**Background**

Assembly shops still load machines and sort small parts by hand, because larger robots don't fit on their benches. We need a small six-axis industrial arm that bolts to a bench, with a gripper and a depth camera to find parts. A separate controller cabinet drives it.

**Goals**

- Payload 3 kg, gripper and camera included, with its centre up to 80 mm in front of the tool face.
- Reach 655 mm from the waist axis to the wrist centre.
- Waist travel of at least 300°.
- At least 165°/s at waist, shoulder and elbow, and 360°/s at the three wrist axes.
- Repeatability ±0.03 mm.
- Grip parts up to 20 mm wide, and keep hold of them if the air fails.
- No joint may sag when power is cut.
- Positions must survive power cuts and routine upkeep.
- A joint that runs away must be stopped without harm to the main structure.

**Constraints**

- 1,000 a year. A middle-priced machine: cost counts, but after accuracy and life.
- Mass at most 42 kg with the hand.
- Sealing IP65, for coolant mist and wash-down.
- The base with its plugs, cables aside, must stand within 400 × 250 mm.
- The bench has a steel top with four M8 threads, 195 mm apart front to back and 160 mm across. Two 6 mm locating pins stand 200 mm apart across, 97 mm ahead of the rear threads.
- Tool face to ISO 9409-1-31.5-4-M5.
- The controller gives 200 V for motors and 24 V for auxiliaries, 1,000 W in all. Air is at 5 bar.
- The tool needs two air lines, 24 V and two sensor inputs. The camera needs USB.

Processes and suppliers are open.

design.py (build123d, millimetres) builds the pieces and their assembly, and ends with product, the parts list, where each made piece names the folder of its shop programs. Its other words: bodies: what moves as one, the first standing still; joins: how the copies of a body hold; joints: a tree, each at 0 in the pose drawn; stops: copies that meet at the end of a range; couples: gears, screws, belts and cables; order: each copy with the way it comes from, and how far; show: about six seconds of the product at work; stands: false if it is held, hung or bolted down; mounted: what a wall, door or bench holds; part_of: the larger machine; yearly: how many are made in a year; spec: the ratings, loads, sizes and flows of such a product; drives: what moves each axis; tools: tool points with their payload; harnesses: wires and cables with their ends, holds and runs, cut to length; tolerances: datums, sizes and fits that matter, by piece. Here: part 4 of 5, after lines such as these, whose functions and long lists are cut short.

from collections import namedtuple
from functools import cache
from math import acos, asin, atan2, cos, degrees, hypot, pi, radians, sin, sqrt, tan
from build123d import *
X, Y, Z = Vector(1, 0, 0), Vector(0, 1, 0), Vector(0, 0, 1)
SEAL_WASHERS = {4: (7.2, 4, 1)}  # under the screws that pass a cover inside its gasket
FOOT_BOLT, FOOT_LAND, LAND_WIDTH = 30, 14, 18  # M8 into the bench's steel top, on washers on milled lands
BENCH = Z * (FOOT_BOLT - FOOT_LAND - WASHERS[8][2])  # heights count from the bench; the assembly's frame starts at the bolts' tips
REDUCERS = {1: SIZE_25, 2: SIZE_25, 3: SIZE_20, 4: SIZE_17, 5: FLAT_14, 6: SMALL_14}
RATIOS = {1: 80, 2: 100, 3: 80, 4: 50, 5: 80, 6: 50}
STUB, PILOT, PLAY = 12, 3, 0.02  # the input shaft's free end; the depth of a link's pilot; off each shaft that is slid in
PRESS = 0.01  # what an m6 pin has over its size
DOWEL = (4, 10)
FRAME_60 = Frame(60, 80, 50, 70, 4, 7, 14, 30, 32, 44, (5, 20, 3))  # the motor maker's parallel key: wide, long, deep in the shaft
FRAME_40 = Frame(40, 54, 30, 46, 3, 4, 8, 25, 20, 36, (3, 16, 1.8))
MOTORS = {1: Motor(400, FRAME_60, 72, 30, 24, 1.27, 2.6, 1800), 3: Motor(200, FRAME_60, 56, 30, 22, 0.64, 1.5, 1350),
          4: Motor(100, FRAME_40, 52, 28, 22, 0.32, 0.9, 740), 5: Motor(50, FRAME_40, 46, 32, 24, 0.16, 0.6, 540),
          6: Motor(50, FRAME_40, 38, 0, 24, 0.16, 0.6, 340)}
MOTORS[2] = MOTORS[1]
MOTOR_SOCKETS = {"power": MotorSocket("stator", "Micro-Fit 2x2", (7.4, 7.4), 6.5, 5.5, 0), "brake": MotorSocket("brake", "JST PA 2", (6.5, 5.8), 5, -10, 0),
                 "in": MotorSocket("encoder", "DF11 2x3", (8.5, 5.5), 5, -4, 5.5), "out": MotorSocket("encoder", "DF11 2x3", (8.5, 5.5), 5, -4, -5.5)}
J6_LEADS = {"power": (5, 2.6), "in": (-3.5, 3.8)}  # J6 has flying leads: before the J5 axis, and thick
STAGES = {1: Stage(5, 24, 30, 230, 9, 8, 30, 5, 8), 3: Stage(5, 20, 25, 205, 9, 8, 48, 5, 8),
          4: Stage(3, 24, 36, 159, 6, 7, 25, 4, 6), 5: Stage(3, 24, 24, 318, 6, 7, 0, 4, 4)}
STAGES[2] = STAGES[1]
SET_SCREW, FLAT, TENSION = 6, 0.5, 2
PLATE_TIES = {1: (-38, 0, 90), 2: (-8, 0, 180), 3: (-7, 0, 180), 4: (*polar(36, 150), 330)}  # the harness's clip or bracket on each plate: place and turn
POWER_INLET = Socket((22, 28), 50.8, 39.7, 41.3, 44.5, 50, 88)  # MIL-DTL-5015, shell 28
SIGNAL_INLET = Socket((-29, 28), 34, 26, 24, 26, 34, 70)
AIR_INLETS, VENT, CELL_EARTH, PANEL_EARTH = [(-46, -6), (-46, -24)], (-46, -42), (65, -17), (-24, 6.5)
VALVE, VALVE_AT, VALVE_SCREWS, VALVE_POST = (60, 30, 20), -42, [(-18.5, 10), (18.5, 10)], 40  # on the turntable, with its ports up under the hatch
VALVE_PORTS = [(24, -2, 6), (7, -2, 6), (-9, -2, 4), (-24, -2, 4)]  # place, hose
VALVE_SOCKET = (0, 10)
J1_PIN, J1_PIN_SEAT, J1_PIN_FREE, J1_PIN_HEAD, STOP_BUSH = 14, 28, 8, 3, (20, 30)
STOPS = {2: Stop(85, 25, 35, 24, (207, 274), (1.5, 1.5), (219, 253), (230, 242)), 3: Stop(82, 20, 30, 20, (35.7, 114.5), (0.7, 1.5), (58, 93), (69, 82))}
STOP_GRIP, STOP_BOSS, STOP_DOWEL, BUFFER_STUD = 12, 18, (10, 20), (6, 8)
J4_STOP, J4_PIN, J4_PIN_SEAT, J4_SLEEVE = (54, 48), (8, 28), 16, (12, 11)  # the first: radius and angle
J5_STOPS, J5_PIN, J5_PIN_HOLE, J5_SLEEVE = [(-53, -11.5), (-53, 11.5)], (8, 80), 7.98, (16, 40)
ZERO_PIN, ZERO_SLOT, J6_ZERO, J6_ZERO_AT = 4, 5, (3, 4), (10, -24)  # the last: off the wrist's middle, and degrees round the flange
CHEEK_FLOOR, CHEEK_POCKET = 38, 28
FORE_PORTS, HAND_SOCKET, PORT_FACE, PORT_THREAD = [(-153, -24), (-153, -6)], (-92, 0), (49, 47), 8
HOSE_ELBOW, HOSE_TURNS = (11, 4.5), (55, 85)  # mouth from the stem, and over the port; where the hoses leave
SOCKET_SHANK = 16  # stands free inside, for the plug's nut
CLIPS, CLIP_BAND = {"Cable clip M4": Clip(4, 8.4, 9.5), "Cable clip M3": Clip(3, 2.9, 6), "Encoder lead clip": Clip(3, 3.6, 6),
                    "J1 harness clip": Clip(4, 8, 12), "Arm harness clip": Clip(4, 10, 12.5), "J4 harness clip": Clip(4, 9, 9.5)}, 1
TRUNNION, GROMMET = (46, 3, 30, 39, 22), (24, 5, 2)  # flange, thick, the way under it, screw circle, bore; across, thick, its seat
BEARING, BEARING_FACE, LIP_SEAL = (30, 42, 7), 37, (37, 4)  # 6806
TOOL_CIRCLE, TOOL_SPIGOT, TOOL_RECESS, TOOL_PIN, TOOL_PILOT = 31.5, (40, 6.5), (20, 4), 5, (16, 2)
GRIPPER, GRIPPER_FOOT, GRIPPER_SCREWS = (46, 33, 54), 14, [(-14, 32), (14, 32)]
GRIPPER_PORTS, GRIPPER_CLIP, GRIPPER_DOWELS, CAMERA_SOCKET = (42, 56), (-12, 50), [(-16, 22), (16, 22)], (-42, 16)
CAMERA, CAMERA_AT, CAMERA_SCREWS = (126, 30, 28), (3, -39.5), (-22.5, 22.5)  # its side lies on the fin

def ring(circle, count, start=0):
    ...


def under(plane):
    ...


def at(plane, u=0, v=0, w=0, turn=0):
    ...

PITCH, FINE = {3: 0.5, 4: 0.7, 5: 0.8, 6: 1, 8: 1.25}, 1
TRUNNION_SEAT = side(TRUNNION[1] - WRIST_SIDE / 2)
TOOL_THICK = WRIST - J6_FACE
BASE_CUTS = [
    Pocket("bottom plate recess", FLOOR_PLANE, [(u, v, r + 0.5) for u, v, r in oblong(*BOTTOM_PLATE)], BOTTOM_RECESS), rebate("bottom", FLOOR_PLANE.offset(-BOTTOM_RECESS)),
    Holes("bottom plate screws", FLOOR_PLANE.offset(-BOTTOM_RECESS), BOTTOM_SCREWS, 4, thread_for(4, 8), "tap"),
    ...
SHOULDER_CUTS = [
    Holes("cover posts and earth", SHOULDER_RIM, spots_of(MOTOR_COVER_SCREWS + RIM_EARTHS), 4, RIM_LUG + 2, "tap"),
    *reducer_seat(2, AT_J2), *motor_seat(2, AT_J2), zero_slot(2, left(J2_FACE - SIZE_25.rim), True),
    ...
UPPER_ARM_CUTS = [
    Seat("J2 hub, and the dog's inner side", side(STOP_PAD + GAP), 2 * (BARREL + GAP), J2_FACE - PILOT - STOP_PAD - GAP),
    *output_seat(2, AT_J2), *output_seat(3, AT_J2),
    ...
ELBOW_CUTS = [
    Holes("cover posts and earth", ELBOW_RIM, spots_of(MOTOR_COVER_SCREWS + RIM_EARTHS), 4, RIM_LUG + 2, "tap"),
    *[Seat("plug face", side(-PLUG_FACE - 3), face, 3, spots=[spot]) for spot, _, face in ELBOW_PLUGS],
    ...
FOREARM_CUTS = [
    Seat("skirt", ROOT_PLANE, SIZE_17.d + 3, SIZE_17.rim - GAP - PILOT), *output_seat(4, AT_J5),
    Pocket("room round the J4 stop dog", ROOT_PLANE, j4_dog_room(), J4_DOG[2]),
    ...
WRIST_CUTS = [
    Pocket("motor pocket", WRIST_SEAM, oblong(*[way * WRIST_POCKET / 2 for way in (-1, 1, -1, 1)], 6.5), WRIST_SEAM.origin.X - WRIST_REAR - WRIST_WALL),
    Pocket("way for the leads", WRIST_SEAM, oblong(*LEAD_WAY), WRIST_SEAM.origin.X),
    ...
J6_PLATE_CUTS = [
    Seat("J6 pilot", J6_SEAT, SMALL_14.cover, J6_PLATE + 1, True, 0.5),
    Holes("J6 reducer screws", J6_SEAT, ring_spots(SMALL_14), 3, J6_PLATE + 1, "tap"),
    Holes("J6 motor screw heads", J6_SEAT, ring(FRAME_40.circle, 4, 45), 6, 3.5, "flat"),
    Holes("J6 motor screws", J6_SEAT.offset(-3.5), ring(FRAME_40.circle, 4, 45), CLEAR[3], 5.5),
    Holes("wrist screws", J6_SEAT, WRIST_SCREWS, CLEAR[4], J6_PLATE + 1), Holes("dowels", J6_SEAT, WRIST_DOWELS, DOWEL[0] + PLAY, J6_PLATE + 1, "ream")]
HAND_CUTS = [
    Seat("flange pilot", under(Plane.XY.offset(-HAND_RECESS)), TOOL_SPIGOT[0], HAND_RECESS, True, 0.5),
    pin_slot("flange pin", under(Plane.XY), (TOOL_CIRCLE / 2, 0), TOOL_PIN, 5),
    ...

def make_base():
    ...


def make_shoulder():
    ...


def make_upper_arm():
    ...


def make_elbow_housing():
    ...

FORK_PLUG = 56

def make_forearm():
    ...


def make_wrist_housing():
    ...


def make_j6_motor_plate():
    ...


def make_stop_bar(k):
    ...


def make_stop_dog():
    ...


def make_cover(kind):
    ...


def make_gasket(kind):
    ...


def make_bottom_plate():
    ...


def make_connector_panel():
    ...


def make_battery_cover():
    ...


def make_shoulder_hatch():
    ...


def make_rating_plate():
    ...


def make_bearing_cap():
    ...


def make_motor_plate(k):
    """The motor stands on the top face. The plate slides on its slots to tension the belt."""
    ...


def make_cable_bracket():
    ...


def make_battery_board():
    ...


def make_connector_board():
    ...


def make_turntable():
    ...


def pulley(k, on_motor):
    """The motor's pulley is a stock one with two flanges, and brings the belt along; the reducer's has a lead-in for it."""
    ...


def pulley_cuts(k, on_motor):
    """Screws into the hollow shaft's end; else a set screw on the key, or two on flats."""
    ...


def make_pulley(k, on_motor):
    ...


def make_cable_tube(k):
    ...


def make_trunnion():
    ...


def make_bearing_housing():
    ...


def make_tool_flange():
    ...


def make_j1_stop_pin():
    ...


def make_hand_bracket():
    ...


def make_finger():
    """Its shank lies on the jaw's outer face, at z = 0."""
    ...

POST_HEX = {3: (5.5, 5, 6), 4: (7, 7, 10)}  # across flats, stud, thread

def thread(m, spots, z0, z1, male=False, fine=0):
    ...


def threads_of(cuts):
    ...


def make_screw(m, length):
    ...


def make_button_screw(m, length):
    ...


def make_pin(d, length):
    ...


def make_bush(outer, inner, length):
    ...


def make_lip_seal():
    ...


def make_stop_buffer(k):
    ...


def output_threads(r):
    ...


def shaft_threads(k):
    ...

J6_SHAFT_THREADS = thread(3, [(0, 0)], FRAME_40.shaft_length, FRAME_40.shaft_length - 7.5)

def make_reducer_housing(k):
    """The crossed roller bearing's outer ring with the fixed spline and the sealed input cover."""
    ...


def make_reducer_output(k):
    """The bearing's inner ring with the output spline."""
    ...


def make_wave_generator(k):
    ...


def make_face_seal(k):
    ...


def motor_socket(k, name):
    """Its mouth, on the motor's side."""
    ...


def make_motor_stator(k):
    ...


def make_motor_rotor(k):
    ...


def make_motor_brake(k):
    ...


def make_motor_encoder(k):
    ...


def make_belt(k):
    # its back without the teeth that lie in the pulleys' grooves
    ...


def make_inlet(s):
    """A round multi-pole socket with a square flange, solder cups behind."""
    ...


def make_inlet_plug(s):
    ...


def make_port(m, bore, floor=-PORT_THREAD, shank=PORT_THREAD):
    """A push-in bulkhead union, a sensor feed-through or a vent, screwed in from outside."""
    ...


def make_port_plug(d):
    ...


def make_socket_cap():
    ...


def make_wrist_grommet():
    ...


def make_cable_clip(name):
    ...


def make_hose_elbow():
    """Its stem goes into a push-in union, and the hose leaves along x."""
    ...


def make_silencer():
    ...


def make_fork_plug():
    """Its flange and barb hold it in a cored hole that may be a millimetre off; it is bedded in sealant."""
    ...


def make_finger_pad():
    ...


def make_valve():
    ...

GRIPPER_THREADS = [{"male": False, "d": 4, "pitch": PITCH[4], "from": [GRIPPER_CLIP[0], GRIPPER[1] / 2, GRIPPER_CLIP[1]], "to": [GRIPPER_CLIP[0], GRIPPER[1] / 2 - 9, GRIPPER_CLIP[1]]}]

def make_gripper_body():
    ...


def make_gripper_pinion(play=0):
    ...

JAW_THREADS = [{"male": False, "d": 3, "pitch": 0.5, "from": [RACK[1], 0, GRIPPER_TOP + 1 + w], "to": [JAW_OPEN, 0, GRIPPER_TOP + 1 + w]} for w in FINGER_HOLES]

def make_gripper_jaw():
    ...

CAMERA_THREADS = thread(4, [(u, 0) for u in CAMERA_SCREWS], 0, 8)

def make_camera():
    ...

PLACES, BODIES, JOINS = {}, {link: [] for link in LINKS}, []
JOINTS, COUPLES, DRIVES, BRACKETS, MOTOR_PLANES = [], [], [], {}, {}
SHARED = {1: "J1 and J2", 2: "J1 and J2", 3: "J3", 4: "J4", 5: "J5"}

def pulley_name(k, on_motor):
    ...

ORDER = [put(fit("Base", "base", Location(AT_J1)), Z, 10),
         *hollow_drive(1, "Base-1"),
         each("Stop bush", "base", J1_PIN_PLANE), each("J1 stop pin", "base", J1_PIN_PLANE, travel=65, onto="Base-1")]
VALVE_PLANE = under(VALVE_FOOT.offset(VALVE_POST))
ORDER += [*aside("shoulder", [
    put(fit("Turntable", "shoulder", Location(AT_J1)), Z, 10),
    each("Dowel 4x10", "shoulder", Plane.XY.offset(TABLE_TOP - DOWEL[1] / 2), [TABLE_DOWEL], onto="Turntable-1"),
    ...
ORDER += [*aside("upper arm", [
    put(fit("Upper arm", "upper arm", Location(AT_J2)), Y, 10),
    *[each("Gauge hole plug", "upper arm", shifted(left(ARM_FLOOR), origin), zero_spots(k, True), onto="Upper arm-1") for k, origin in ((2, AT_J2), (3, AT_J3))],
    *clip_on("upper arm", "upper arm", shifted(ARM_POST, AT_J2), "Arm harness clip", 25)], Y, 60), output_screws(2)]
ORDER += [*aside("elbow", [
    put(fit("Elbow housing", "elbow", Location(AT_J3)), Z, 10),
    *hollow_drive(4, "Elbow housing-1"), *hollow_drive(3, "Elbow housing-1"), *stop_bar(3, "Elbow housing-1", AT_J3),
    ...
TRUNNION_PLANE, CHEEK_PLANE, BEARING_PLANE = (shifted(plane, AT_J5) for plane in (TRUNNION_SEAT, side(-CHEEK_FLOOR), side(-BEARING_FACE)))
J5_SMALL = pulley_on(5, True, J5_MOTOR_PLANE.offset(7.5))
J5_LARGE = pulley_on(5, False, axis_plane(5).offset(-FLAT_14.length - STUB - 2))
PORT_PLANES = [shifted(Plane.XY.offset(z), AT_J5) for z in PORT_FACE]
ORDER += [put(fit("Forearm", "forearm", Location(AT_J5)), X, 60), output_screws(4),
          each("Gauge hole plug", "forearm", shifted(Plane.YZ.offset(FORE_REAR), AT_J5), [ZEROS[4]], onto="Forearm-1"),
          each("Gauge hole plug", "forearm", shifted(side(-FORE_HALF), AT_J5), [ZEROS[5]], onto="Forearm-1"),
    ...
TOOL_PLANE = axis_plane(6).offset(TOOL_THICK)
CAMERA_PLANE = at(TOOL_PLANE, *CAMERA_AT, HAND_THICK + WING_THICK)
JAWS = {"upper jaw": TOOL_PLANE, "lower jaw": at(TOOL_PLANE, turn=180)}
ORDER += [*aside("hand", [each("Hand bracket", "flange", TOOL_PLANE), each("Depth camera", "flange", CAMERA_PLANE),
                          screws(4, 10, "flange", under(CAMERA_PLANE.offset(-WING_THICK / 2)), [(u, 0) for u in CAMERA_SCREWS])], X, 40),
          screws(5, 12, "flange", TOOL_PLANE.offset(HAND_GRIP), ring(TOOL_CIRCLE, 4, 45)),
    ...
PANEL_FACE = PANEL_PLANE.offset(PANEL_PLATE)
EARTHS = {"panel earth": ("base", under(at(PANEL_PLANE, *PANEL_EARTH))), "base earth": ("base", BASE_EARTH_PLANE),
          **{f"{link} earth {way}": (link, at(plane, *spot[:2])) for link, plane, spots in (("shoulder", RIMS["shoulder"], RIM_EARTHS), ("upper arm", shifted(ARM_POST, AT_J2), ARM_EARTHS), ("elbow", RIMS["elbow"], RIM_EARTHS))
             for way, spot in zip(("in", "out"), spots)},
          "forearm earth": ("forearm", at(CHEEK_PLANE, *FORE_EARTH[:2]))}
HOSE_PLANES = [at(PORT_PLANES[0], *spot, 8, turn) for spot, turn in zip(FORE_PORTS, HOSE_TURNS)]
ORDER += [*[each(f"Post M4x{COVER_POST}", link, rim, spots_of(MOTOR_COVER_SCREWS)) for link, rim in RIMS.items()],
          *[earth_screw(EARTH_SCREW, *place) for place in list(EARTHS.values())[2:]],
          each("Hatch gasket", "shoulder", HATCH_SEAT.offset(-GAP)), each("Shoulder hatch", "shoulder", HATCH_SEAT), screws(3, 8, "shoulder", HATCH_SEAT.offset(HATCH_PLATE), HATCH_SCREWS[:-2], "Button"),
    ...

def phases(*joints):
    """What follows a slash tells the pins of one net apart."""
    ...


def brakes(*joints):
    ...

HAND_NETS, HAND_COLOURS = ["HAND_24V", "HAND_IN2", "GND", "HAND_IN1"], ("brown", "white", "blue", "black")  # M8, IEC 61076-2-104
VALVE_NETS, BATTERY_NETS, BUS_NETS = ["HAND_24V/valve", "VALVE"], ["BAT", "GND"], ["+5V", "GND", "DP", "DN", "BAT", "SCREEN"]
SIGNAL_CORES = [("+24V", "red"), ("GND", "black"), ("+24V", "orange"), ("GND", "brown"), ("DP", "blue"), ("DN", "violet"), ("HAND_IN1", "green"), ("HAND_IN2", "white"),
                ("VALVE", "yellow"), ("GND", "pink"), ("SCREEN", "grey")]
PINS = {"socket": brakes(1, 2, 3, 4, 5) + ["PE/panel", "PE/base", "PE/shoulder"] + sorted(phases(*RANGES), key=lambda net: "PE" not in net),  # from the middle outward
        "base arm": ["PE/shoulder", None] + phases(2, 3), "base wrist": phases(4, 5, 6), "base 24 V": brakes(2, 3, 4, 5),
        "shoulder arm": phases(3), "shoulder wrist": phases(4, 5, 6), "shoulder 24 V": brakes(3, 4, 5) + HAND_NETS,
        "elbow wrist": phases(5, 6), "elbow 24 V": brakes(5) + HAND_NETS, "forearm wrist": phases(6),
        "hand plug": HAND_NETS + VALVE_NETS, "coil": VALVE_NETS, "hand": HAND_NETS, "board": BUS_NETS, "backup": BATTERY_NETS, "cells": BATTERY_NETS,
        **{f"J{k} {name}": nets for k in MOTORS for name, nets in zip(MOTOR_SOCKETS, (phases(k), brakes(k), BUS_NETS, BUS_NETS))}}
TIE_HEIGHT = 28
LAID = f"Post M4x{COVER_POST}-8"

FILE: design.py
def motor_plugs(k, *names, **words):
    ends = {}
    for name in names:
        socket, mouth = MOTOR_SOCKETS[name], Plane(MOTOR_PLANES[k].location * motor_socket(k, name).location)
        plug = {"by": "lead"} if k == 6 else {"by": socket.plug, "row": mouth.x_dir, "keyed": f"marker sleeve J{k} {name}"}
        ends[f"J{k} {name}"] = {"on": f"J{k} motor {socket.section}-1", "at": mouth.origin, "out": mouth.z_dir, **plug, **words}
    return ends


def solder_cups(copy, plane, rings):
    spots = [spot for circle, count in rings for spot in ring(circle, count)]
    return {"on": copy, "by": "solder", "at": plane.origin, "out": plane.z_dir, "pins": {str(n + 1): at(plane, *spot).origin for n, spot in enumerate(spots)}}


def fitting(copy, plane):
    return {"on": copy, "by": "fitting", "at": plane.origin, "out": plane.z_dir}


def tie(name, bundle):
    copy, plane = BRACKETS[name]
    return {"tie": copy, "at": at(plane, -bundle / 2, 0, TIE_HEIGHT).origin, "along": plane.z_dir}


def earth_ring(name, copy, out, **words):
    _, face = EARTHS[name]
    return {name: {"on": copy, "by": "ring M4", "at": face.origin, "out": out, "row": face.z_dir, **words}}


def clip(name):
    copy, plane = BRACKETS[name]
    _, bundle, reach = CLIPS[copy.rsplit("-", 1)[0]]
    return {"by": copy, "at": at(plane, 0, reach, bundle / 2 + CLIP_BAND).origin, "along": plane.x_dir}


def hose(d, start, end, colour="blue"):
    return {"kind": f"PU hose {d}x{4 if d == 6 else 2.5} {colour}", "d": d, "from": start, "to": end}


def sleeved(*via):
    return {"via": list(via), "cover": "braid"}


def pin(plug, net):
    return PINS[plug].index(net) + 1 if plug in PINS else 1


def wires(nets, colours, gauge, amps, *ends):
    return [[net.split("/")[0], *[f"{end}.{pin(end, net)}" for end in ends], f"AWG{gauge} {colour} PTFE flex 600 V", 0 if "PE" in net else amps] for net, colour in zip(nets, colours)]


def motor_wires(joints, start, end=None):
    return [wire for k in joints for wire in wires(phases(k), ("red", "white", "black", "green-yellow"), 22 if k < 3 else 24, MOTORS[k].amps, start, end or f"J{k} power")]


def brake_wires(joints, start, end=None):
    return [wire for k in joints for wire in wires(brakes(k), ("yellow", "grey"), 26, 0.3, start, end or f"J{k} brake")]


def hand_wires(*ends):
    return wires(HAND_NETS, HAND_COLOURS, 28, 0.3, *ends)


def earth_strap(start, end, net="PE"):
    return wires([net], ["green-yellow"], 18, 0, start, end)


def bus_wires(k):
    """Supply and backup, as far as encoder k."""
    ends = f"J{k - 1} out" if k > 1 else "board", f"J{k} in"
    return wires(BUS_NETS[:2], ("red", "black"), 22 if k < 6 else 26, (7 - k) / 10, *ends) + wires(["BAT"], ["orange"], 28, 0.001, *ends)


def bus_pair(k):
    return {"kind": "1x2x0.08 screened robot cable", "d": 2.7, "from": f"J{k - 1} out" if k > 1 else "board", "to": f"J{k} in",
            "cores": [[net, *[str(pin("board", net))] * 2, colour, 0.05] for net, colour in SIGNAL_CORES if net in BUS_NETS[2:]]}


# Plug pairs and hose unions: kind, link, place, the way the supply's side leaves, row
PAIRS = {"base arm": ("Micro-Fit 2x5", "base", Vector(-64, 34, 158), -Y, X), "base wrist": ("Micro-Fit 2x6", "base", Vector(-86, 34, 158), -Y, X), "base 24 V": ("DF11 2x4", "base", Vector(-76, 34, 140), -Y, X),
         "shoulder arm": ("Micro-Fit 2x3", "shoulder", Vector(126, -78, 326), Y, Z), "shoulder wrist": ("Micro-Fit 2x6", "shoulder", Vector(116, -78, 310), Y, X),
         "shoulder 24 V": ("DF11 2x5", "shoulder", Vector(94, -80, 308), Y, X),
         "elbow wrist": ("Micro-Fit 2x4", "elbow", Vector(126, -88, 600), -Y, Z), "elbow 24 V": ("DF11 2x4", "elbow", Vector(110, -86, 616), -Y, Z),
         "union A": ("fitting", "elbow", Vector(130, -100, 618), -Y, Z), "union B": ("fitting", "elbow", Vector(126, -100, 630), -Y, Z),
         "forearm wrist": ("Micro-Fit 2x2", "forearm", Vector(246, -54, 673), -X, Z)}


def pairs(place, other, way, **words):
    """One half of each pair whose name starts so: way is 1 on the supply's side, which has the socket contacts, and -1 on the other."""
    return {name: {"by": kind, "body": link, "at": spot, "out": out * way, "row": row, "mates": f"{other}.{name}", **words} for name, (kind, link, spot, out, row) in PAIRS.items() if name.startswith(place)}


def board_plug(ref):
    return {"board": "Connector board-1", "ref": ref}


def grommet(name):
    return {"by": "Wrist grommet-1", "at": at(TRUNNION_PLANE, J6_LEADS[name][0], 0, GROMMET[2] + GROMMET[1] / 2).origin, "along": Y, "after": "Wrist grommet-1"}


POWER_CUPS, SIGNAL_CUPS = (under(at(PANEL_FACE, *s.at, -12)) for s in (POWER_INLET, SIGNAL_INLET))
VALVE_ENDS = [(f"valve {name}", fitting("Solenoid valve-1", under(at(VALVE_PLANE, u, v, -VALVE[2])))) for name, (u, v, _) in zip("PRAB", VALVE_PORTS)]
# The two leads of the panel are soldered to its sockets on the bench
POWER_LEAD = {
    "name": "Power lead", "after": "Vent-1",
    "ends": {"socket": solder_cups("Power socket-1", POWER_CUPS, [(0, 1), (9, 6), (18, 12), (27, 18)]), **pairs("base", "Waist", 1, after="@panel"), **motor_plugs(1, "power", "brake", after="@panel"),
             **earth_ring("panel earth", "Connector panel-1", -Y), **earth_ring("base earth", "Base-1", -Y, after="@panel")},
    "holds": {"fan": {"at": (-88, -22, 111), "along": X}, "to J1": {"at": (16, 58, 76), "along": X}},
    "runs": [["socket", 27, "fan"], ["fan", 100, (-66, -22, 128), (-64, -10, 154), "base arm"], ["fan", 100, (-72, -22, 128), (-84, -10, 154), "base wrist"], ["fan", 80, (-72, -18, 122), (-76, 0, 138), "base 24 V"],
             ["fan", 155, (-68, 0, 96), (-36, 46, 86), "to J1"], ["to J1", 43, "J1 power"], ["to J1", 50, "J1 brake"],
             ["fan", 80, (-80, -12, 98), (-104, -4, 88), "panel earth"], ["fan", 95, (-72, -28, 126), (-74, -34, 162), "base earth"]],
    "wires": [*motor_wires([1], "socket"), *motor_wires([2, 3], "socket", "base arm"), *motor_wires([4, 5, 6], "socket", "base wrist"), *brake_wires([1], "socket"), *brake_wires([2, 3, 4, 5], "socket", "base 24 V"),
              *earth_strap("socket", "panel earth", "PE/panel"), *earth_strap("socket", "base earth", "PE/base"), *earth_strap("socket", "base arm", "PE/shoulder")]}
WAIST_HARNESS = {
    "name": "Waist", "after": LAID,
    "ends": {**pairs("base", "Power lead", -1, after="@panel"), **motor_plugs(1, "out"), "hand plug": board_plug("J4"),
             **{name: fitting(f"Air port 6-{n + 1}", under(at(PANEL_FACE, *AIR_INLETS[n], -PORT_THREAD))) for n, name in enumerate(("air in", "air out"))},
             **dict(VALVE_ENDS[:2]), "coil": {"on": "Solenoid valve-1", "by": "JST PH 2", "at": at(VALVE_PLANE, *VALVE_SOCKET, -VALVE[2]).origin, "out": Z, "row": Y},
             **motor_plugs(2, "power", "brake", "in"), **earth_ring("shoulder earth in", "Shoulder-1", (-0.4, 0, 1)), **pairs("shoulder", "Arm", 1)},
    "holds": {"under J1": clip("J1"), "over J1": tie("turntable", 13), "shoulder": {"at": (50, -32, 284), "along": (1, -0.8, 0)}},
    "runs": [["base arm", 105, (-62, 62, 154), (-50, 50, 138), "under J1"], ["base wrist", 120, (-78, 64, 156), (-52, 50, 138), "under J1"], ["base 24 V", 95, (-72, 56, 138), (-52, 48, 136), "under J1"],
             {"via": ["J1 out", 205, (36, 54, 44), (0, 62, 86), (-44, 40, 130), "under J1"], "cover": "ties"}, ["hand plug", 170, (-50, 36, 60), (-56, 44, 110), "under J1"],
             ["under J1", 430, (-50, -38, 132), (-44, -64, 98), (-28, -56, 54), (-6, -22, 42), (0, -4, 80), (0, -4, 180), "over J1"],
             # the hoses pass the clip by, and twist from the panel on
             ["air in", 510, (-70, 50, 90), (-16, 74, 116), (30, 74, 70), (4, 44, 36), (4, 8, 90), (5, 7, 180), "over J1"], ["over J1", 120, (-4, 0, 316), (-26, 10, 334), (-44, 20, 318), "valve P"],
             ["air out", 532, (-76, 52, 74), (-36, 76, 112), (16, 76, 84), (-6, 48, 40), (-8, 8, 90), (-4, 7, 180), "over J1"], ["over J1", 112, (-3, -4, 312), (-24, 0, 330), (-44, 6, 314), "valve R"],
             ["over J1", 70, (-6, -6, 304), (-26, -2, 312), "coil"], ["over J1", 75, (6, -10, 298), (24, -16, 298), "shoulder"],
             ["shoulder", 65, (60, -52, 288), (44, -70, 290), "J2 power"], ["shoulder", 85, (62, -54, 288), (48, -82, 292), "J2 brake"], ["shoulder", 130, (70, -60, 290), (66, -104, 288), "J2 in"],
             ["shoulder", 75, (74, -46, 304), (90, -56, 306), "shoulder earth in"],
             ["shoulder", 115, (90, -38, 302), (122, -48, 322), "shoulder arm"], ["shoulder", 100, (86, -38, 298), (112, -48, 308), "shoulder wrist"], ["shoulder", 75, (84, -50, 302), "shoulder 24 V"]],
    "wires": [*motor_wires([2], "base arm"), *motor_wires([3], "base arm", "shoulder arm"), *motor_wires([4, 5, 6], "base wrist", "shoulder wrist"),
              *brake_wires([2], "base 24 V"), *brake_wires([3, 4, 5], "base 24 V", "shoulder 24 V"), *earth_strap("base arm", "shoulder earth in", "PE/shoulder"),
              *hand_wires("hand plug", "shoulder 24 V"), *wires(VALVE_NETS, ("brown", "grey"), 28, 0.05, "hand plug", "coil"), *bus_wires(2)],
    "cables": [bus_pair(2), hose(6, "air in", "valve P"), hose(6, "air out", "valve R")]}
ARM_HARNESS = {
    "name": "Arm", "after": LAID,
    "ends": {**pairs("shoulder", "Waist", -1), **motor_plugs(2, "out"), **dict(VALVE_ENDS[2:]), **earth_ring("shoulder earth out", "Shoulder-1", (0.3, 0, -1)),
             **earth_ring("upper arm earth in", "Upper arm-1", -X), **earth_ring("upper arm earth out", "Upper arm-1", -X), **earth_ring("elbow earth in", "Elbow housing-1", (1, 0, 0.4)),
             **motor_plugs(3, *MOTOR_SOCKETS), **motor_plugs(4, "power", "brake", "in"), **pairs(("elbow", "union"), "Forearm", 1)},
    "holds": {"at J2": tie("J2", 10), "in the arm": clip("upper arm"), "at J3": tie("J3", 10), "hoses": {"at": (62, -52, 298), "along": (0.5, -1, 0)}, "elbow": {"at": (84, -44, 656), "along": (-0.3, 0.8, 1)}},
    "runs": [["valve A", 150, (-42, -12, 314), (-22, -28, 314), (0, -40, 298), (36, -42, 298), "hoses"], ["valve B", 145, (-42, -24, 312), (-22, -36, 312), (0, -44, 298), (36, -46, 298), "hoses"],
             ["hoses", 140, (72, -100, 298), (78, -128, 316), (82, -116, 338), "at J2"],
             ["shoulder arm", 90, (120, -112, 328), (96, -120, 338), "at J2"], ["shoulder wrist", 95, (112, -112, 314), (92, -120, 334), "at J2"], ["shoulder 24 V", 85, (92, -110, 312), (86, -118, 332), "at J2"],
             ["J2 out", 120, (50, -116, 290), (72, -128, 304), (82, -124, 334), "at J2"], ["shoulder earth out", 115, (100, -68, 374), (96, -106, 364), (88, -118, 350), "at J2"],
             ["at J2", 345, (80, 40, 340), (80, 92, 342), (80, 122, 376), (81, 126, 430), "in the arm"],
             ["upper arm earth in", 105, (64, 102, 460), (62, 112, 492), (76, 124, 498), "in the arm"], ["upper arm earth out", 105, (64, 106, 492), (62, 120, 460), (76, 126, 454), "in the arm"],
             ["in the arm", 323, (81, 126, 522), (80, 116, 574), (80, 82, 604), (80, 20, 605), "at J3"],
             ["at J3", 115, (82, -120, 618), (76, -100, 654), (62, -84, 668), "J3 power"], ["at J3", 110, (82, -120, 618), (76, -108, 654), (62, -96, 666), "J3 brake"],
             ["at J3", 115, (84, -124, 614), (86, -126, 648), (70, -122, 667), "J3 in"], ["at J3", 120, (82, -118, 592), (88, -104, 572), (98, -70, 562), "elbow earth in"],
             ["at J3", 125, (84, -120, 616), (88, -100, 638), "elbow"],
             ["elbow", 140, (76, -26, 690), (66, 0, 691), (60, 30, 688), (58, 36, 670), "J4 power"], ["elbow", 140, (70, -26, 688), (54, 0, 690), (46, 28, 688), (42, 34, 670), "J4 brake"],
             ["J3 out", 110, (64, -112, 668), (82, -86, 658), (86, -60, 646), "elbow"], ["elbow", 160, (66, -26, 686), (42, 0, 690), (24, 30, 692), (19, 42, 676), "J4 in"],
             ["at J3", 90, (90, -122, 604), (120, -122, 602), "elbow wrist"], ["at J3", 75, (88, -118, 606), (106, -116, 614), "elbow 24 V"],
             ["at J3", 100, (90, -124, 606), (122, -126, 616), "union A"], ["at J3", 100, (90, -124, 608), (120, -126, 626), "union B"]],
    "wires": [*motor_wires([3], "shoulder arm"), *motor_wires([4], "shoulder wrist"), *motor_wires([5, 6], "shoulder wrist", "elbow wrist"),
              *brake_wires([3, 4], "shoulder 24 V"), *brake_wires([5], "shoulder 24 V", "elbow 24 V"), *hand_wires("shoulder 24 V", "elbow 24 V"), *bus_wires(3), *bus_wires(4),
              *earth_strap("shoulder earth out", "upper arm earth in"), *earth_strap("upper arm earth out", "elbow earth in")],
    "cables": [bus_pair(3), bus_pair(4), hose(4, "valve A", "union A"), hose(4, "valve B", "union B")]}
FOREARM_HARNESS = {
    "name": "Forearm", "after": LAID,
    "ends": {**pairs(("elbow", "union"), "Arm", -1), **motor_plugs(4, "out"), **earth_ring("elbow earth out", "Elbow housing-1", (-0.6, 0, -1)), **earth_ring("forearm earth", "Forearm-1", -X),
             **motor_plugs(5, "power", "brake", "in"), **pairs("forearm", "J6 power lead", 1),
             **{f"port {name}": fitting(f"Air port 4-{n + 1}", under(at(PORT_PLANES[0], *FORE_PORTS[n], -PORT_THREAD))) for n, name in enumerate("AB")},
             "hand": {"on": "Hand signal socket-1", "by": "M8 4", "at": at(PORT_PLANES[1], *HAND_SOCKET, -SOCKET_SHANK).origin, "out": -Z}},
    "holds": {"elbow": {"at": (102, -44, 646), "along": (-0.4, 1, 0.8)}, "behind J4": tie("J4", 9), "before J4": clip("root"), "forearm": {"at": (246, -26, 726), "along": X}},
    "runs": [["elbow wrist", 70, "elbow"], ["elbow 24 V", 55, "elbow"], ["union A", 72, "elbow"], ["union B", 67, "elbow"], ["elbow earth out", 26, "elbow"],
             ["elbow", 140, (88, -32, 680), (80, -26, 720), "behind J4"], ["J4 out", 170, (26, 40, 684), (52, 32, 716), (70, 2, 732), (58, -18, 734), "behind J4"],
             ["behind J4", 355, (0, -24, 734), (-32, -14, 726), (-26, 4, 704), (30, 2, 702), (90, 0, 700), "before J4"],
             ["before J4", 62, "port A"], ["before J4", 55, "port B"], ["before J4", 36, (213, -6, 692), "J5 power"], ["before J4", 45, (212, -10, 694), "J5 brake"], ["before J4", 85, (218, -14, 710), (210, -40, 710), "J5 in"],
             ["before J4", 75, (218, -12, 708), (226, -24, 724), "forearm"], ["forearm", 100, (278, -22, 716), (284, -16, 688), "hand"], ["forearm", 43, "forearm earth"],
             ["before J4", 95, (214, -12, 686), (214, -44, 674), "forearm wrist"]],
    "wires": [*motor_wires([5], "elbow wrist"), *motor_wires([6], "elbow wrist", "forearm wrist"), *brake_wires([5], "elbow 24 V"), *hand_wires("elbow 24 V", "hand"), *bus_wires(5),
              *earth_strap("elbow earth out", "forearm earth")],
    "cables": [bus_pair(5), hose(4, "union A", "port A"), hose(4, "union B", "port B")]}
# J6's two flying leads are drawn out through the trunnion as its drive slides in. The split grommet follows, and they cross J5 apart, to plugs under the right cover
J6_TAIL = GROMMET[2] + GROMMET[1] / 2 - TRUNNION_SEAT.origin.Y - FRAME_40.side / 2
WRIST_LEADS = [
    {"name": "J6 power lead", "after": "@J6 drive", "ends": {**motor_plugs(6, "power"), **pairs("forearm", "Forearm", -1, after=LAID)},
     "holds": {"in the wrist": grommet("power"), "at J5": {**clip("cheek"), "after": LAID}}, "wires": motor_wires([6], "forearm wrist"),
     "runs": [["J6 power", J6_TAIL, "in the wrist"], sleeved("in the wrist", 128, (378, -54, 694), (362, -58, 680), (336, -52, 682), "at J5"), ["at J5", 45, "forearm wrist"]]},
    {"name": "J6 encoder lead", "after": "@J6 drive", "ends": {**motor_plugs(6, "in"), **motor_plugs(5, "out", after=LAID)},
     "holds": {"in the wrist": grommet("in"), "at J5": {**clip("window"), "after": LAID}}, "wires": bus_wires(6), "cables": [bus_pair(6)],
     "runs": [["J6 in", J6_TAIL, "in the wrist", 155, (364, -54, 703), (336, -60, 716), (290, -54, 726), "at J5", 100, (216, -56, 727), (202, -56, 710), "J5 out"]]}]


def machine_cable(name, socket, plug, kind, d, length):
    """From a plug on the panel down to the bench, on its way to the controller."""
    start = at(PANEL_FACE, *socket.at, socket.length).origin
    ends = {"plug": {"on": f"{name} socket-1", "drawn": f"{name} plug-1", "by": plug, "at": start, "out": -X}, "controller": {"by": "open", "at": (start.X - 100, start.Y, 2), "out": Z}}
    return {"name": f"{name} cable", "ends": ends, "runs": [["plug", length, "controller"]], "cables": [{"kind": kind, "d": d, "from": "plug", "to": "controller"}]}  # its cores run pin for pin


TOOL_LEAD = {
    "name": "Tool lead",
    "ends": {"camera": {"on": "Depth camera-1", "by": "USB-C", "at": at(CAMERA_PLANE, CAMERA_SOCKET[0], CAMERA[1] / 2, CAMERA_SOCKET[1]).origin, "out": -Y, "row": Z},
             **{f"gripper {name}": fitting("Gripper body-1", Plane(at(TOOL_PLANE, -GRIPPER[0] / 2, 0, w).origin, X, -Z)) for name, w in zip("AB", GRIPPER_PORTS)},
             **{f"port {name}": fitting(f"Hose elbow-{n + 1}", Plane(at(plane, HOSE_ELBOW[0], 0, HOSE_ELBOW[1]).origin, Z, plane.x_dir)) for n, (name, plane) in enumerate(zip("AB", HOSE_PLANES))},
             "cell": {"by": "open", "body": "upper arm", "at": (158, 128, 335), "out": Z}},  # from here the camera's cable hangs loose to the bench
    "holds": {name: clip(name) for name in ("gripper", "on the forearm", "on the elbow", "on the arm")},
    "runs": [["camera", 54, "gripper"], ["gripper A", 125, (494, 2, 640), (492, -14, 628), (504, -26, 650), "gripper"],
             ["gripper B", 130, (518, 4, 640), (510, -12, 624), (506, -26, 648), "gripper"],
             # one loop each for the wrist, J4 and J3, the first behind the fingertips; they are widened to follow the joints to their ends
             sleeved("gripper", 600, (528, -26, 722), (520, -10, 764), (490, 40, 778), (420, 110, 765), (320, 130, 755), (245, 90, 753), "on the forearm"),
             ["port A", 55, "on the forearm"], ["port B", 34, "on the forearm"],
             ["on the forearm", 380, (222, 4, 756), (198, -14, 756), (174, 10, 756), (160, 70, 754), (116, 100, 754), (76, 46, 756), "on the elbow",
              500, (-8, 50, 756), (0, 130, 730), (70, 180, 660), (126, 150, 570), "on the arm", 146, "cell"]],
    "cables": [{"kind": "USB robot cable", "d": 3, "from": "camera", "to": "cell", "amps": 0.7}, *[hose(4, f"port {name}", f"gripper {name}", "black") for name in "AB"]]}
HARNESSES = [
    POWER_LEAD, WAIST_HARNESS, ARM_HARNESS, FOREARM_HARNESS, *WRIST_LEADS,
    {"name": "J1 encoder lead", "after": LAID, "ends": {"board": board_plug("J2"), **motor_plugs(1, "in")},
     "runs": [["board", 165, (-28, 26, 56), (4, 48, 56), (40, 62, 38), "J1 in"]], "wires": bus_wires(1), "cables": [bus_pair(1)]},
    {"name": "Signal lead", "after": "Vent-1", "ends": {"board": board_plug("J1"), "socket": solder_cups("Signal socket-1", SIGNAL_CUPS, [(5, 3), (14, 9)])},
     "runs": [["board", 170, (-62, 2, 56), (-64, 18, 104), "socket"]],
     "cables": [{"kind": "5x2x0.14 screened cable", "d": 4.7, "from": "board", "to": "socket", "cores": [[net, str(n + 1), str(n + 1), colour, 0.25] for n, (net, colour) in enumerate(SIGNAL_CORES)]}]},
    {"name": "Battery lead", "after": LAID, "ends": {"backup": board_plug("J3"), "cells": {"board": "Battery board-1", "ref": "J1"}},
     "runs": [["backup", 150, (-70, -22, 56), (-74, 20, 62), "cells"]], "wires": wires(BATTERY_NETS, ("red", "black"), 28, 0.001, "backup", "cells")},
    machine_cable("Power", POWER_INLET, "M40", "37x0.5 screened black cable 600 V", 15, 166), machine_cable("Signal", SIGNAL_INLET, "M23", "5x2x0.34 screened black cable", 11, 166),
    {"name": "Earth lead", "ends": {"ring": {"on": "Connector panel-1", "by": "ring M4", "at": at(PANEL_FACE, *CELL_EARTH).origin, "out": -Y, "row": -X}, "cell": {"by": "open", "at": (-215, -140, 3), "out": (1, 0.5, 0.2)}},
     "runs": [["ring", 140, "cell"]], "wires": [["PE", "ring.1", "cell.1", "2.5 mm2 green-yellow"]]},
    {"name": "Air supply", "ends": {"panel": fitting("Air port 6-1", at(PANEL_FACE, *AIR_INLETS[0], 8)), "cell": {"by": "open", "at": (-215, 60, 3), "out": Z}},
     "runs": [["panel", 125, "cell"]], "cables": [hose(6, "cell", "panel", "black")]},
    TOOL_LEAD]


# ---------------------------------------------------------------- parts list

PAINT, PLASTIC = "#cbc7b8 paint", "#cbc7b8 plastic"
# The castings go out for T6 before they are milled, and the foam is closed-cell EPDM
MADE = [("aluminium A356", PAINT, ["Base", "Shoulder", "Upper arm", "Elbow housing", "Forearm"]),
        ("aluminium 6061-T6", PAINT, ["Turntable", "Wrist housing", "J6 motor plate", "J2 stop bar", "J3 stop bar"]),
        ("PC-ABS V0", PLASTIC, ["Motor cover", "Upper arm cover", "Elbow rear cover", "Forearm belt cover", "Forearm motor cover"]),
        ("mild steel S235", PAINT, ["Bottom plate", "Connector panel", "Battery cover", "Shoulder hatch", "Rating plate"]),
        ("mild steel S235", "zinc steel", ["J5 motor plate", "Bearing cap"]),
        ("mild steel S235", "black paint", ["Cable bracket"]),
        ("aluminium 6061-T6", "aluminium", [f"{SHARED[k]} reducer pulley" for k in (1, 3, 4)] + [f"J{k} motor plate" for k in PLATE_TIES] + ["Bearing housing"]),
        ("acetal (POM)", "white plastic", [f"{SHARED[k]} cable tube" for k in (1, 3, 4)]),
        ("foam", "black rubber", [f"{name} gasket" for name in ("Motor cover", "Upper arm", "Rear cover", "Forearm", "Hatch", "Panel", "Battery", "Bottom")]),
        ("steel C45", "blackened steel", ["Trunnion"]),
        ("alloy steel 42CrMo4", "blackened steel", ["Stop dog"]),
        ("structural steel S355", "blackened steel", ["J1 stop pin"]),
        ("steel C45", "nickel", ["Tool flange"]),
        ("aluminium 6061-T6", "black anodised aluminium", ["Hand bracket", "Finger"]),
        ("FR4", "green plastic", ["Battery board", "Connector board"])]
PIECES = {name: {"folder": name.lower().replace(" ", "_"), "material": material, "finish": finish} for material, finish, names in MADE for name in names}


def bought(name, what, material, finish, grams, threads=()):
    PIECES[name] = {"bought": what, "material": material, "finish": finish, "grams": round(grams, 1), **({"threads": threads} if threads else {})}


for k, r in REDUCERS.items():
    unit = f"strain wave reducer size {r.size} ratio {RATIOS[k]}, {'hollow shaft, ' * (k < 5)}sealed, with crossed roller bearing (J{k})"
    bought(f"J{k} reducer housing", unit, "steel", "steel", r.grams * 0.55)
    bought(f"J{k} reducer output", unit, "steel", "steel", r.grams * 0.33, output_threads(r))
    bought(f"J{k} wave generator", unit, "steel", "blackened steel", r.grams * (0.07 if k == 5 else 0.12), shaft_threads(k))

for k, m in MOTORS.items():
    unit = f"AC servo motor {m.watts} W 200 V {m.amps} A {m.torque} N m 3000 rpm (6000 at most), with absolute encoder" + f" and 24 V brake {1.3 if k < 4 else 0.32} N m" * bool(m.brake) + f" (J{k})"
    bought(f"J{k} motor stator", unit, "steel", "black paint", m.grams * (0.5 if m.brake else 0.75), thread(3, ring(m.frame.circle, 4, 45), 0, -m.frame.flange) * (k == 6))
    bought(f"J{k} motor rotor", unit, "steel", "steel", m.grams * 0.18, J6_SHAFT_THREADS * (k == 6))
    bought(f"J{k} motor encoder", unit, "PBT-GF30", "dark red plastic", m.grams * 0.07)
    if m.brake:
        bought(f"J{k} motor brake", unit, "steel", "dark grey paint", m.grams * 0.25)
for k, stage in STAGES.items():
    bought(f"J{k} timing belt", f"toothed belt HTD {stage.belt}-{stage.pitch}M-{stage.width}, glass cord", "rubber CR", "black rubber", stage.belt * stage.width * 0.003)
for k, on_motor, grams in ((1, True, 46), (3, True, 29), (4, True, 13), (5, False, 9)):
    p = pulley(k, on_motor)
    bought(pulley_name(k, on_motor), f"toothed pulley HTD {p.teeth}-{STAGES[k].pitch}M, bore {p.bore} H7" + " with keyway, two flanges" * on_motor, "aluminium", "aluminium", grams, threads_of(pulley_cuts(k, on_motor)))
for wide, length, _ in (FRAME_60.key, FRAME_40.key):
    bought(f"Key {wide}x{wide}x{length}", f"parallel key DIN 6885 A, {wide} x {wide} x {length}", "steel", "steel", wide * wide * length * 0.0074)
for k in (1, 3, 4):
    bought(f"{SHARED[k]} face seal", f"axial lip seal {REDUCERS[k].d + 2} x {REDUCERS[k].d + 8} x 5.5, NBR", "rubber NBR", "black rubber", 5)
for name in PLACES:
    if " screw M" in name:
        size = name.split()[2].rstrip(",")
        PIECES[name] = {"bought": {"Cap": f"ISO4762 {size}", "Button": f"ISO7380 {size}", "Set": f"ISO4026 {size}x{SET_SCREW}"}[name.split()[0]], "finish": "blackened steel"}
    if name.startswith("Post"):
        m, length = map(int, name[6:].split("x"))
        flats_across, stud, deep = POST_HEX[m]
        bought(name, f"hexagon spacer M{m} x {length}, male and female, steel", "steel", "zinc steel", flats_across ** 2 * length * 0.0066, thread(m, [(0, 0)], 0, -stud, True) + thread(m, [(0, 0)], length, length - deep))
    if name.startswith(("Dowel", "Washer", "O-ring")):
        kind, size = name.split()
        PIECES[name] = {"bought": {"Dowel": "ISO2338 ", "Washer": "ISO7089 ", "O-ring": "ORING "}[kind] + size}
for d in (DOWEL[0], TOOL_PIN):
    bought(f"Slip dowel {d}x10", f"parallel pin ISO 2338, {d} h8 x {DOWEL[1]}", "steel", "steel", d * d * DOWEL[1] * 0.0061)
bought("Stop pin", "hardened dowel pin ISO 8734, 8 m6 x 80", "steel", "steel", 31)
bought("J5 stop sleeve", "urethane spring sleeve 8 x 16 x 40, 90 Shore A", "TPU", "black rubber", 7)
bought("J4 stop sleeve", "urethane sleeve 8 x 12 x 11, 90 Shore A", "TPU", "black rubber", 0.9)
for m, (outer, _, thick) in SEAL_WASHERS.items():
    bought(f"Seal washer M{m}", f"bonded seal washer M{m}, {outer} x {thick}, steel with an NBR lip", "steel", "zinc steel", m / 20)
PIECES["Foot bolt"] = {"bought": f"ISO4762 M8x{FOOT_BOLT}", "finish": "blackened steel", "hosted": True}  # goes into the bench
PIECES["Standoff M3x8"] = {"bought": "STANDOFF M3x8"}
bought("Bearing outer ring", "ball bearing 6806-2RS, 30 x 42 x 7", "steel", "steel", 14)
bought("Bearing inner ring", "ball bearing 6806-2RS, 30 x 42 x 7", "steel", "steel", 10)
bought("J5 lip seal", "radial shaft seal 30 x 37 x 4, NBR", "rubber NBR", "black rubber", 2.5)
bought("Wrist grommet", "split strain relief grommet 24 x 5, for two leads", "rubber NBR", "black rubber", 2.7)
bought("Gauge hole plug", "rubber blanking plug for a 4 mm hole", "rubber NBR", "black rubber", 0.2)
for name, (m, bundle, _) in CLIPS.items():
    bought(name, f"nylon P-clip for a bundle of {bundle} mm, hole for M{m}", "PA6", "black plastic", bundle / 8)
bought("Stop bush", "urethane sleeve 14 x 20 x 30, 95 Shore A", "TPU", "black rubber", 6)
for name, k, hardness, grams in (("J2 stop buffer", 2, "90 Shore A", 29), ("J3 stop buffer", 3, "90 Shore A", 17), ("J3 fold buffer", 3, "75 Shore D", 17)):
    bought(name, f"urethane buffer {STOPS[k].buffer} x {STOPS[k].length}, {hardness}, on a steel plate with an M6 stud", "TPU", "black rubber", grams, thread(BUFFER_STUD[0], [(0, 0)], 0, -BUFFER_STUD[1], True))
bought("Fork plug", f"rubber blanking plug {FORK_PLUG} x 6", "rubber NBR", "black rubber", 15)
# Sockets, unions, reducers and the bearing are drawn without their own seals
bought("Power socket", "round power socket MIL-DTL-5015, insert 28-21, 37 poles, 500 V 13 A, solder cups, with flange seal", "aluminium", "dark grey paint", 95)
bought("Signal socket", "round signal socket, 12 poles, 5 A, solder cups, with flange seal", "aluminium", "dark grey paint", 40)
bought("Power plug", "round power plug, 37 poles, with coupling nut and cable clamp", "aluminium", "#3a3830 paint", 160)
bought("Signal plug", "round signal plug, 12 poles, with coupling nut and cable clamp", "aluminium", "#3a3830 paint", 70)
bought("Air port 6", "push-in bulkhead union for 6 mm hose, M10 x 1, with seal ring", "brass", "nickel", 8, thread(10, [(0, 0)], 0, -PORT_THREAD, True, FINE))
bought("Air port 4", "push-in bulkhead union for 4 mm hose, M8 x 1, with seal ring", "brass", "black plastic", 7, thread(8, [(0, 0)], 0, -PORT_THREAD, True, FINE))
bought("Vent", "pressure-equalising membrane vent, M8 x 1, with seal ring", "PA6", "black plastic", 1.2, thread(8, [(0, 0)], 0, -PORT_THREAD, True, FINE))
bought("Hose elbow", "push-in elbow with stem, for 4 mm hose", "PBT-GF30", "black plastic", 1.5)
bought("Exhaust silencer", "sintered silencer with a 6 mm stem", "HDPE", "black plastic", 1.2)
bought("Hand signal socket", "sensor feed-through M8 x 1, 4 poles, with seal ring", "brass", "black plastic", 9, thread(8, [(0, 0)], 0, -SOCKET_SHANK, True, FINE) + thread(8, [(0, 0)], 4, 8, True, FINE))
bought("Socket cap", "screw cap for M8 sensor sockets, with seal, IP67", "PA6", "black plastic", 0.3, thread(8, [(0, 0)], -3.5, 0, fine=FINE))
bought("Solenoid valve", "5/2 solenoid valve 24 V 1 W, push-in ports, piped exhaust", "aluminium", "light grey plastic", 85)
bought("Gripper body", "pneumatic parallel gripper, cylinder bore 25 at 5 bar, rack and pinion, stroke 22, with a closing spring that keeps 55 N a jaw without air", "aluminium", "aluminium", 250, GRIPPER_THREADS)
bought("Gripper pinion", PIECES["Gripper body"]["bought"], "steel", "steel", 3)
for body in JAWS:
    bought(f"Gripper {body}", PIECES["Gripper body"]["bought"], "steel", "steel", 22, JAW_THREADS)
bought("Finger pad", "self-adhesive nitrile pad 12 x 6 x 1.5", "rubber NBR", "black rubber", 0.1)
bought("Depth camera", "depth camera, USB 5 V", "aluminium", "black plastic", 140, CAMERA_THREADS)


# Pilots and seats are bored; the bearing's is held under its size
TOLERANCES = {name: {"features": [{"at": cut.plane.offset(-cut.depth / 2).origin, "d": cut.d, "size": "H7"} for cut in cuts if getattr(cut, "fit", False)]}
              for name, cuts in (("Base", BASE_CUTS), ("Shoulder", SHOULDER_CUTS), ("Upper arm", UPPER_ARM_CUTS), ("Elbow housing", ELBOW_CUTS), ("Forearm", FOREARM_CUTS),
                                 ("Wrist housing", WRIST_CUTS), ("J6 motor plate", J6_PLATE_CUTS), ("Hand bracket", HAND_CUTS))}
TOLERANCES["Bearing housing"] = {"features": [{"at": Z * (BEARING_FACE - CHEEK_FLOOR + BEARING[2] / 2), "d": BEARING[1] - PRESS, "size": [-0.02, 0]}]}
TOLERANCES["Tool flange"] = {"features": [{"at": Z * (TOOL_THICK - TOOL_RECESS[1] / 2), "d": TOOL_RECESS[0], "size": "H7"}]}


def copies(name, piece):
    return [Pos(BENCH) * place * piece for place in PLACES[name]]


def on_bench(item, key="at"):
    """Joints or harnesses, with their points in the assembly's frame."""
    if isinstance(item, dict):
        return {word: on_bench(value, "at" if key == "pins" else word) for word, value in item.items()}
    if isinstance(item, list):
        return [on_bench(value, key) for value in item]
    return tuple(BENCH + item) if key in ("at", "runs", "via") and isinstance(item, (tuple, Vector)) else item


if __name__ == "__main__":
    assembly = Compound(children=[
        *copies("Base", make_base()),  # Base
        *copies("J1 and J2 reducer pulley", make_pulley(1, False)),  # J1 and J2 reducer pulley
        *copies("J1 motor plate", make_motor_plate(1)),  # J1 motor plate
        *copies("J1 and J2 cable tube", make_cable_tube(1)),  # J1 and J2 cable tube
        *copies("J1 stop pin", make_j1_stop_pin()),  # J1 stop pin
        *copies("Turntable", make_turntable()),  # Turntable
        *copies("Cable bracket", make_cable_bracket()),  # Cable bracket
        *copies("Stop dog", make_stop_dog()),  # Stop dog
        *copies("Shoulder", make_shoulder()),  # Shoulder
        *copies("J2 motor plate", make_motor_plate(2)),  # J2 motor plate
        *copies("J2 stop bar", make_stop_bar(2)),  # J2 stop bar
        *copies("Upper arm", make_upper_arm()),  # Upper arm
        *copies("Elbow housing", make_elbow_housing()),  # Elbow housing
        *copies("J4 reducer pulley", make_pulley(4, False)),  # J4 reducer pulley
        *copies("J4 motor plate", make_motor_plate(4)),  # J4 motor plate
        *copies("J4 cable tube", make_cable_tube(4)),  # J4 cable tube
        *copies("J3 reducer pulley", make_pulley(3, False)),  # J3 reducer pulley
        *copies("J3 motor plate", make_motor_plate(3)),  # J3 motor plate
        *copies("J3 cable tube", make_cable_tube(3)),  # J3 cable tube
        *copies("J3 stop bar", make_stop_bar(3)),  # J3 stop bar
        *copies("Forearm", make_forearm()),  # Forearm
        *copies("Wrist housing", make_wrist_housing()),  # Wrist housing
        *copies("Trunnion", make_trunnion()),  # Trunnion
        *copies("Bearing housing", make_bearing_housing()),  # Bearing housing
        *copies("Bearing cap", make_bearing_cap()),  # Bearing cap
        *copies("J6 motor plate", make_j6_motor_plate()),  # J6 motor plate
        *copies("Tool flange", make_tool_flange()),  # Tool flange
        *copies("J5 motor plate", make_motor_plate(5)),  # J5 motor plate
        *copies("Hand bracket", make_hand_bracket()),  # Hand bracket
        *copies("Finger", make_finger()),  # Finger
        *copies("Hatch gasket", make_gasket("hatch")),  # Hatch gasket
        *copies("Shoulder hatch", make_shoulder_hatch()),  # Shoulder hatch
        *copies("Rating plate", make_rating_plate()),  # Rating plate
        *copies("Panel gasket", make_gasket("panel")),  # Panel gasket
        *copies("Connector panel", make_connector_panel()),  # Connector panel
        *copies("Battery gasket", make_gasket("battery")),  # Battery gasket
        *copies("Battery cover", make_battery_cover()),  # Battery cover
        *copies("Battery board", make_battery_board()),  # Battery board
        *copies("Bottom gasket", make_gasket("bottom")),  # Bottom gasket
        *copies("Bottom plate", make_bottom_plate()),  # Bottom plate
        *copies("Connector board", make_connector_board()),  # Connector board
        *copies("Motor cover", make_cover("motor")),  # Motor cover
        *copies("Motor cover gasket", make_gasket("motor")),  # Motor cover gasket
        *copies("Upper arm cover", make_cover("arm")),  # Upper arm cover
        *copies("Upper arm gasket", make_gasket("arm")),  # Upper arm gasket
        *copies("Elbow rear cover", make_cover("rear")),  # Elbow rear cover
        *copies("Rear cover gasket", make_gasket("rear")),  # Rear cover gasket
        *copies("Forearm belt cover", make_cover("belt")),  # Forearm belt cover
        *copies("Forearm gasket", make_gasket("side")),  # Forearm gasket
        *copies("Forearm motor cover", make_cover("bulged")),  # Forearm motor cover
        *copies("J1 reducer housing", make_reducer_housing(1)),  # J1 reducer housing
        *copies("J1 reducer output", make_reducer_output(1)),  # J1 reducer output
        *copies("J1 wave generator", make_wave_generator(1)),  # J1 wave generator
        *copies("J1 motor stator", make_motor_stator(1)),  # J1 motor stator
        *copies("J1 motor rotor", make_motor_rotor(1)),  # J1 motor rotor
        *copies("J1 motor encoder", make_motor_encoder(1)),  # J1 motor encoder
        *copies("J1 motor brake", make_motor_brake(1)),  # J1 motor brake
        *copies("J1 and J2 motor pulley", make_pulley(1, True)),  # J1 and J2 motor pulley
        *copies("J1 timing belt", make_belt(1)),  # J1 timing belt
        *copies("J1 harness clip", make_cable_clip("J1 harness clip")),  # J1 harness clip
        *copies("J1 and J2 face seal", make_face_seal(1)),  # J1 and J2 face seal
        *copies("Stop bush", make_bush(STOP_BUSH[0], J1_PIN, STOP_BUSH[1])),  # Stop bush
        *copies("J2 reducer housing", make_reducer_housing(2)),  # J2 reducer housing
        *copies("J2 reducer output", make_reducer_output(2)),  # J2 reducer output
        *copies("J2 wave generator", make_wave_generator(2)),  # J2 wave generator
        *copies("J2 motor stator", make_motor_stator(2)),  # J2 motor stator
        *copies("J2 motor rotor", make_motor_rotor(2)),  # J2 motor rotor
        *copies("J2 motor encoder", make_motor_encoder(2)),  # J2 motor encoder
        *copies("J2 motor brake", make_motor_brake(2)),  # J2 motor brake
        *copies("J2 timing belt", make_belt(2)),  # J2 timing belt
        *copies("J2 stop buffer", make_stop_buffer(2)),  # J2 stop buffer
        *copies("J3 stop buffer", make_stop_buffer(3)),  # J3 stop buffer
        *copies("J3 fold buffer", make_stop_buffer(3)),  # J3 fold buffer
        *copies("Gauge hole plug", make_port_plug(ZERO_PIN + 0.2)),  # Gauge hole plug
        *copies("Arm harness clip", make_cable_clip("Arm harness clip")),  # Arm harness clip
        *copies("J4 reducer housing", make_reducer_housing(4)),  # J4 reducer housing
        *copies("J4 reducer output", make_reducer_output(4)),  # J4 reducer output
        *copies("J4 wave generator", make_wave_generator(4)),  # J4 wave generator
        *copies("J4 motor stator", make_motor_stator(4)),  # J4 motor stator
        *copies("J4 motor rotor", make_motor_rotor(4)),  # J4 motor rotor
        *copies("J4 motor encoder", make_motor_encoder(4)),  # J4 motor encoder
        *copies("J4 motor brake", make_motor_brake(4)),  # J4 motor brake
        *copies("J4 and J5 motor pulley", make_pulley(4, True)),  # J4 and J5 motor pulley
        *copies("J4 timing belt", make_belt(4)),  # J4 timing belt
        *copies("J4 face seal", make_face_seal(4)),  # J4 face seal
        *copies("J4 stop sleeve", make_bush(J4_SLEEVE[0], J4_PIN[0] - 0.3, J4_SLEEVE[1])),  # J4 stop sleeve
        *copies("J3 reducer housing", make_reducer_housing(3)),  # J3 reducer housing
        *copies("J3 reducer output", make_reducer_output(3)),  # J3 reducer output
        *copies("J3 wave generator", make_wave_generator(3)),  # J3 wave generator
        *copies("J3 motor stator", make_motor_stator(3)),  # J3 motor stator
        *copies("J3 motor rotor", make_motor_rotor(3)),  # J3 motor rotor
        *copies("J3 motor encoder", make_motor_encoder(3)),  # J3 motor encoder
        *copies("J3 motor brake", make_motor_brake(3)),  # J3 motor brake
        *copies("J3 motor pulley", make_pulley(3, True)),  # J3 motor pulley
        *copies("J3 timing belt", make_belt(3)),  # J3 timing belt
        *copies("J3 face seal", make_face_seal(3)),  # J3 face seal
        *copies("J5 reducer pulley", make_pulley(5, False)),  # J5 reducer pulley
        *copies("J4 harness clip", make_cable_clip("J4 harness clip")),  # J4 harness clip
        *copies("Air port 4", make_port(8, 4)),  # Air port 4
        *copies("Hand signal socket", make_port(8, 5, 2, SOCKET_SHANK)),  # Hand signal socket
        *copies("Socket cap", make_socket_cap()),  # Socket cap
        *copies("Fork plug", make_fork_plug()),  # Fork plug
        *copies("J5 stop sleeve", make_bush(J5_SLEEVE[0], J5_PIN[0] - 0.3, J5_SLEEVE[1])),  # J5 stop sleeve
        *copies("Stop pin", make_pin(J5_PIN[0] + PRESS, J5_PIN[1])),  # Stop pin
        *copies("J5 reducer housing", make_reducer_housing(5)),  # J5 reducer housing
        *copies("J5 reducer output", make_reducer_output(5)),  # J5 reducer output
        *copies("J5 wave generator", make_wave_generator(5)),  # J5 wave generator
        *copies("J5 lip seal", make_lip_seal()),  # J5 lip seal
        *copies("Bearing outer ring", make_bush(BEARING[1], 36.04, BEARING[2])),  # Bearing outer ring
        *copies("Bearing inner ring", make_bush(36, BEARING[0], BEARING[2])),  # Bearing inner ring
        *copies("J6 motor stator", make_motor_stator(6)),  # J6 motor stator
        *copies("J6 motor rotor", make_motor_rotor(6)),  # J6 motor rotor
        *copies("J6 motor encoder", make_motor_encoder(6)),  # J6 motor encoder
        *copies("J6 reducer housing", make_reducer_housing(6)),  # J6 reducer housing
        *copies("J6 reducer output", make_reducer_output(6)),  # J6 reducer output
        *copies("J6 wave generator", make_wave_generator(6)),  # J6 wave generator
        *copies("Wrist grommet", make_wrist_grommet()),  # Wrist grommet
        *copies("Cable clip M3", make_cable_clip("Cable clip M3")),  # Cable clip M3
        *copies("Encoder lead clip", make_cable_clip("Encoder lead clip")),  # Encoder lead clip
        *copies("J5 motor stator", make_motor_stator(5)),  # J5 motor stator
        *copies("J5 motor rotor", make_motor_rotor(5)),  # J5 motor rotor
        *copies("J5 motor encoder", make_motor_encoder(5)),  # J5 motor encoder
        *copies("J5 motor brake", make_motor_brake(5)),  # J5 motor brake
        *copies("J5 timing belt", make_belt(5)),  # J5 timing belt
        *copies("Depth camera", make_camera()),  # Depth camera
        *copies("Gripper body", make_gripper_body()),  # Gripper body
        *copies("Gripper pinion", make_gripper_pinion()),  # Gripper pinion
        *copies("Gripper upper jaw", make_gripper_jaw()),  # Gripper upper jaw
        *copies("Gripper lower jaw", make_gripper_jaw()),  # Gripper lower jaw
        *copies("Finger pad", make_finger_pad()),  # Finger pad
        *copies("Solenoid valve", make_valve()),  # Solenoid valve
        *copies("Power socket", make_inlet(POWER_INLET)),  # Power socket
        *copies("Signal socket", make_inlet(SIGNAL_INLET)),  # Signal socket
        *copies("Air port 6", make_port(10, 6)),  # Air port 6
        *copies("Vent", make_port(8, 4, 6)),  # Vent
        *copies("Cable clip M4", make_cable_clip("Cable clip M4")),  # Cable clip M4
        *copies("Foot bolt", make_screw(8, FOOT_BOLT)),  # Foot bolt
        *copies("Exhaust silencer", make_silencer()),  # Exhaust silencer
        *copies("Hose elbow", make_hose_elbow()),  # Hose elbow
        *copies("Power plug", make_inlet_plug(POWER_INLET)),  # Power plug
        *copies("Signal plug", make_inlet_plug(SIGNAL_INLET)),  # Signal plug
        *copies("Button screw M3x10, thread lock", make_button_screw(3, 10)),  # Button screw M3x10, thread lock
        *copies("Button screw M3x12, thread lock", make_button_screw(3, 12)),  # Button screw M3x12, thread lock
        *copies("Button screw M3x8, thread lock", make_button_screw(3, 8)),  # Button screw M3x8, thread lock
        *copies("Button screw M4x10, thread lock", make_button_screw(4, 10)),  # Button screw M4x10, thread lock
        *copies("Button screw M4x12, toothed washer and thread seal", make_button_screw(4, 12)),  # Button screw M4x12, toothed washer and thread seal
        *copies("Button screw M4x6, toothed washer and thread seal", make_button_screw(4, 6)),  # Button screw M4x6, toothed washer and thread seal
        *copies("Button screw M4x10, toothed washer and thread seal", make_button_screw(4, 10)),  # Button screw M4x10, toothed washer and thread seal
        *copies("Button screw M5x6, thread lock", make_button_screw(5, 6)),  # Button screw M5x6, thread lock
        *copies("Button screw M8x10, thread lock", make_button_screw(8, 10)),  # Button screw M8x10, thread lock
        *copies("Cap screw M3x10, nylon patch", make_screw(3, 10)),  # Cap screw M3x10, nylon patch
        *copies("Cap screw M3x10, thread lock", make_screw(3, 10)),  # Cap screw M3x10, thread lock
        *copies("Cap screw M3x14, thread lock", make_screw(3, 14)),  # Cap screw M3x14, thread lock
        *copies("Cap screw M3x16, thread lock", make_screw(3, 16)),  # Cap screw M3x16, thread lock
        *copies("Cap screw M3x25, thread lock", make_screw(3, 25)),  # Cap screw M3x25, thread lock
        *copies("Cap screw M3x35, thread lock", make_screw(3, 35)),  # Cap screw M3x35, thread lock
        *copies("Cap screw M3x6, thread lock", make_screw(3, 6)),  # Cap screw M3x6, thread lock
        *copies("Cap screw M3x8, thread lock", make_screw(3, 8)),  # Cap screw M3x8, thread lock
        *copies("Cap screw M4x10, nylon patch", make_screw(4, 10)),  # Cap screw M4x10, nylon patch
        *copies("Cap screw M4x10, thread lock", make_screw(4, 10)),  # Cap screw M4x10, thread lock
        *copies("Cap screw M4x12, nylon patch", make_screw(4, 12)),  # Cap screw M4x12, nylon patch
        *copies("Cap screw M4x12, thread lock", make_screw(4, 12)),  # Cap screw M4x12, thread lock
        *copies("Cap screw M4x14, thread lock", make_screw(4, 14)),  # Cap screw M4x14, thread lock
        *copies("Cap screw M4x16, thread lock", make_screw(4, 16)),  # Cap screw M4x16, thread lock
        *copies("Cap screw M4x30, thread lock", make_screw(4, 30)),  # Cap screw M4x30, thread lock
        *copies("Cap screw M4x40, thread lock", make_screw(4, 40)),  # Cap screw M4x40, thread lock
        *copies("Cap screw M5x12, thread lock", make_screw(5, 12)),  # Cap screw M5x12, thread lock
        *copies("Cap screw M5x20, thread lock", make_screw(5, 20)),  # Cap screw M5x20, thread lock
        *copies("Cap screw M6x16, thread lock", make_screw(6, 16)),  # Cap screw M6x16, thread lock
        *copies("Cap screw M6x20, thread lock", make_screw(6, 20)),  # Cap screw M6x20, thread lock
        *copies("Cap screw M8x25, thread lock", make_screw(8, 25)),  # Cap screw M8x25, thread lock
        *copies("Dowel 4x10", make_pin(DOWEL[0] + PRESS, DOWEL[1])),  # Dowel 4x10
        *copies("Dowel 5x10", make_pin(TOOL_PIN + PRESS, 10)),  # Dowel 5x10
        *copies("Dowel 10x20", make_pin(STOP_DOWEL[0] + PRESS, STOP_DOWEL[1])),  # Dowel 10x20
        *copies("Dowel 8x28", make_pin(J4_PIN[0] + PRESS, J4_PIN[1])),  # Dowel 8x28
        *copies("Slip dowel 4x10", make_pin(DOWEL[0] - PLAY, DOWEL[1])),  # Slip dowel 4x10
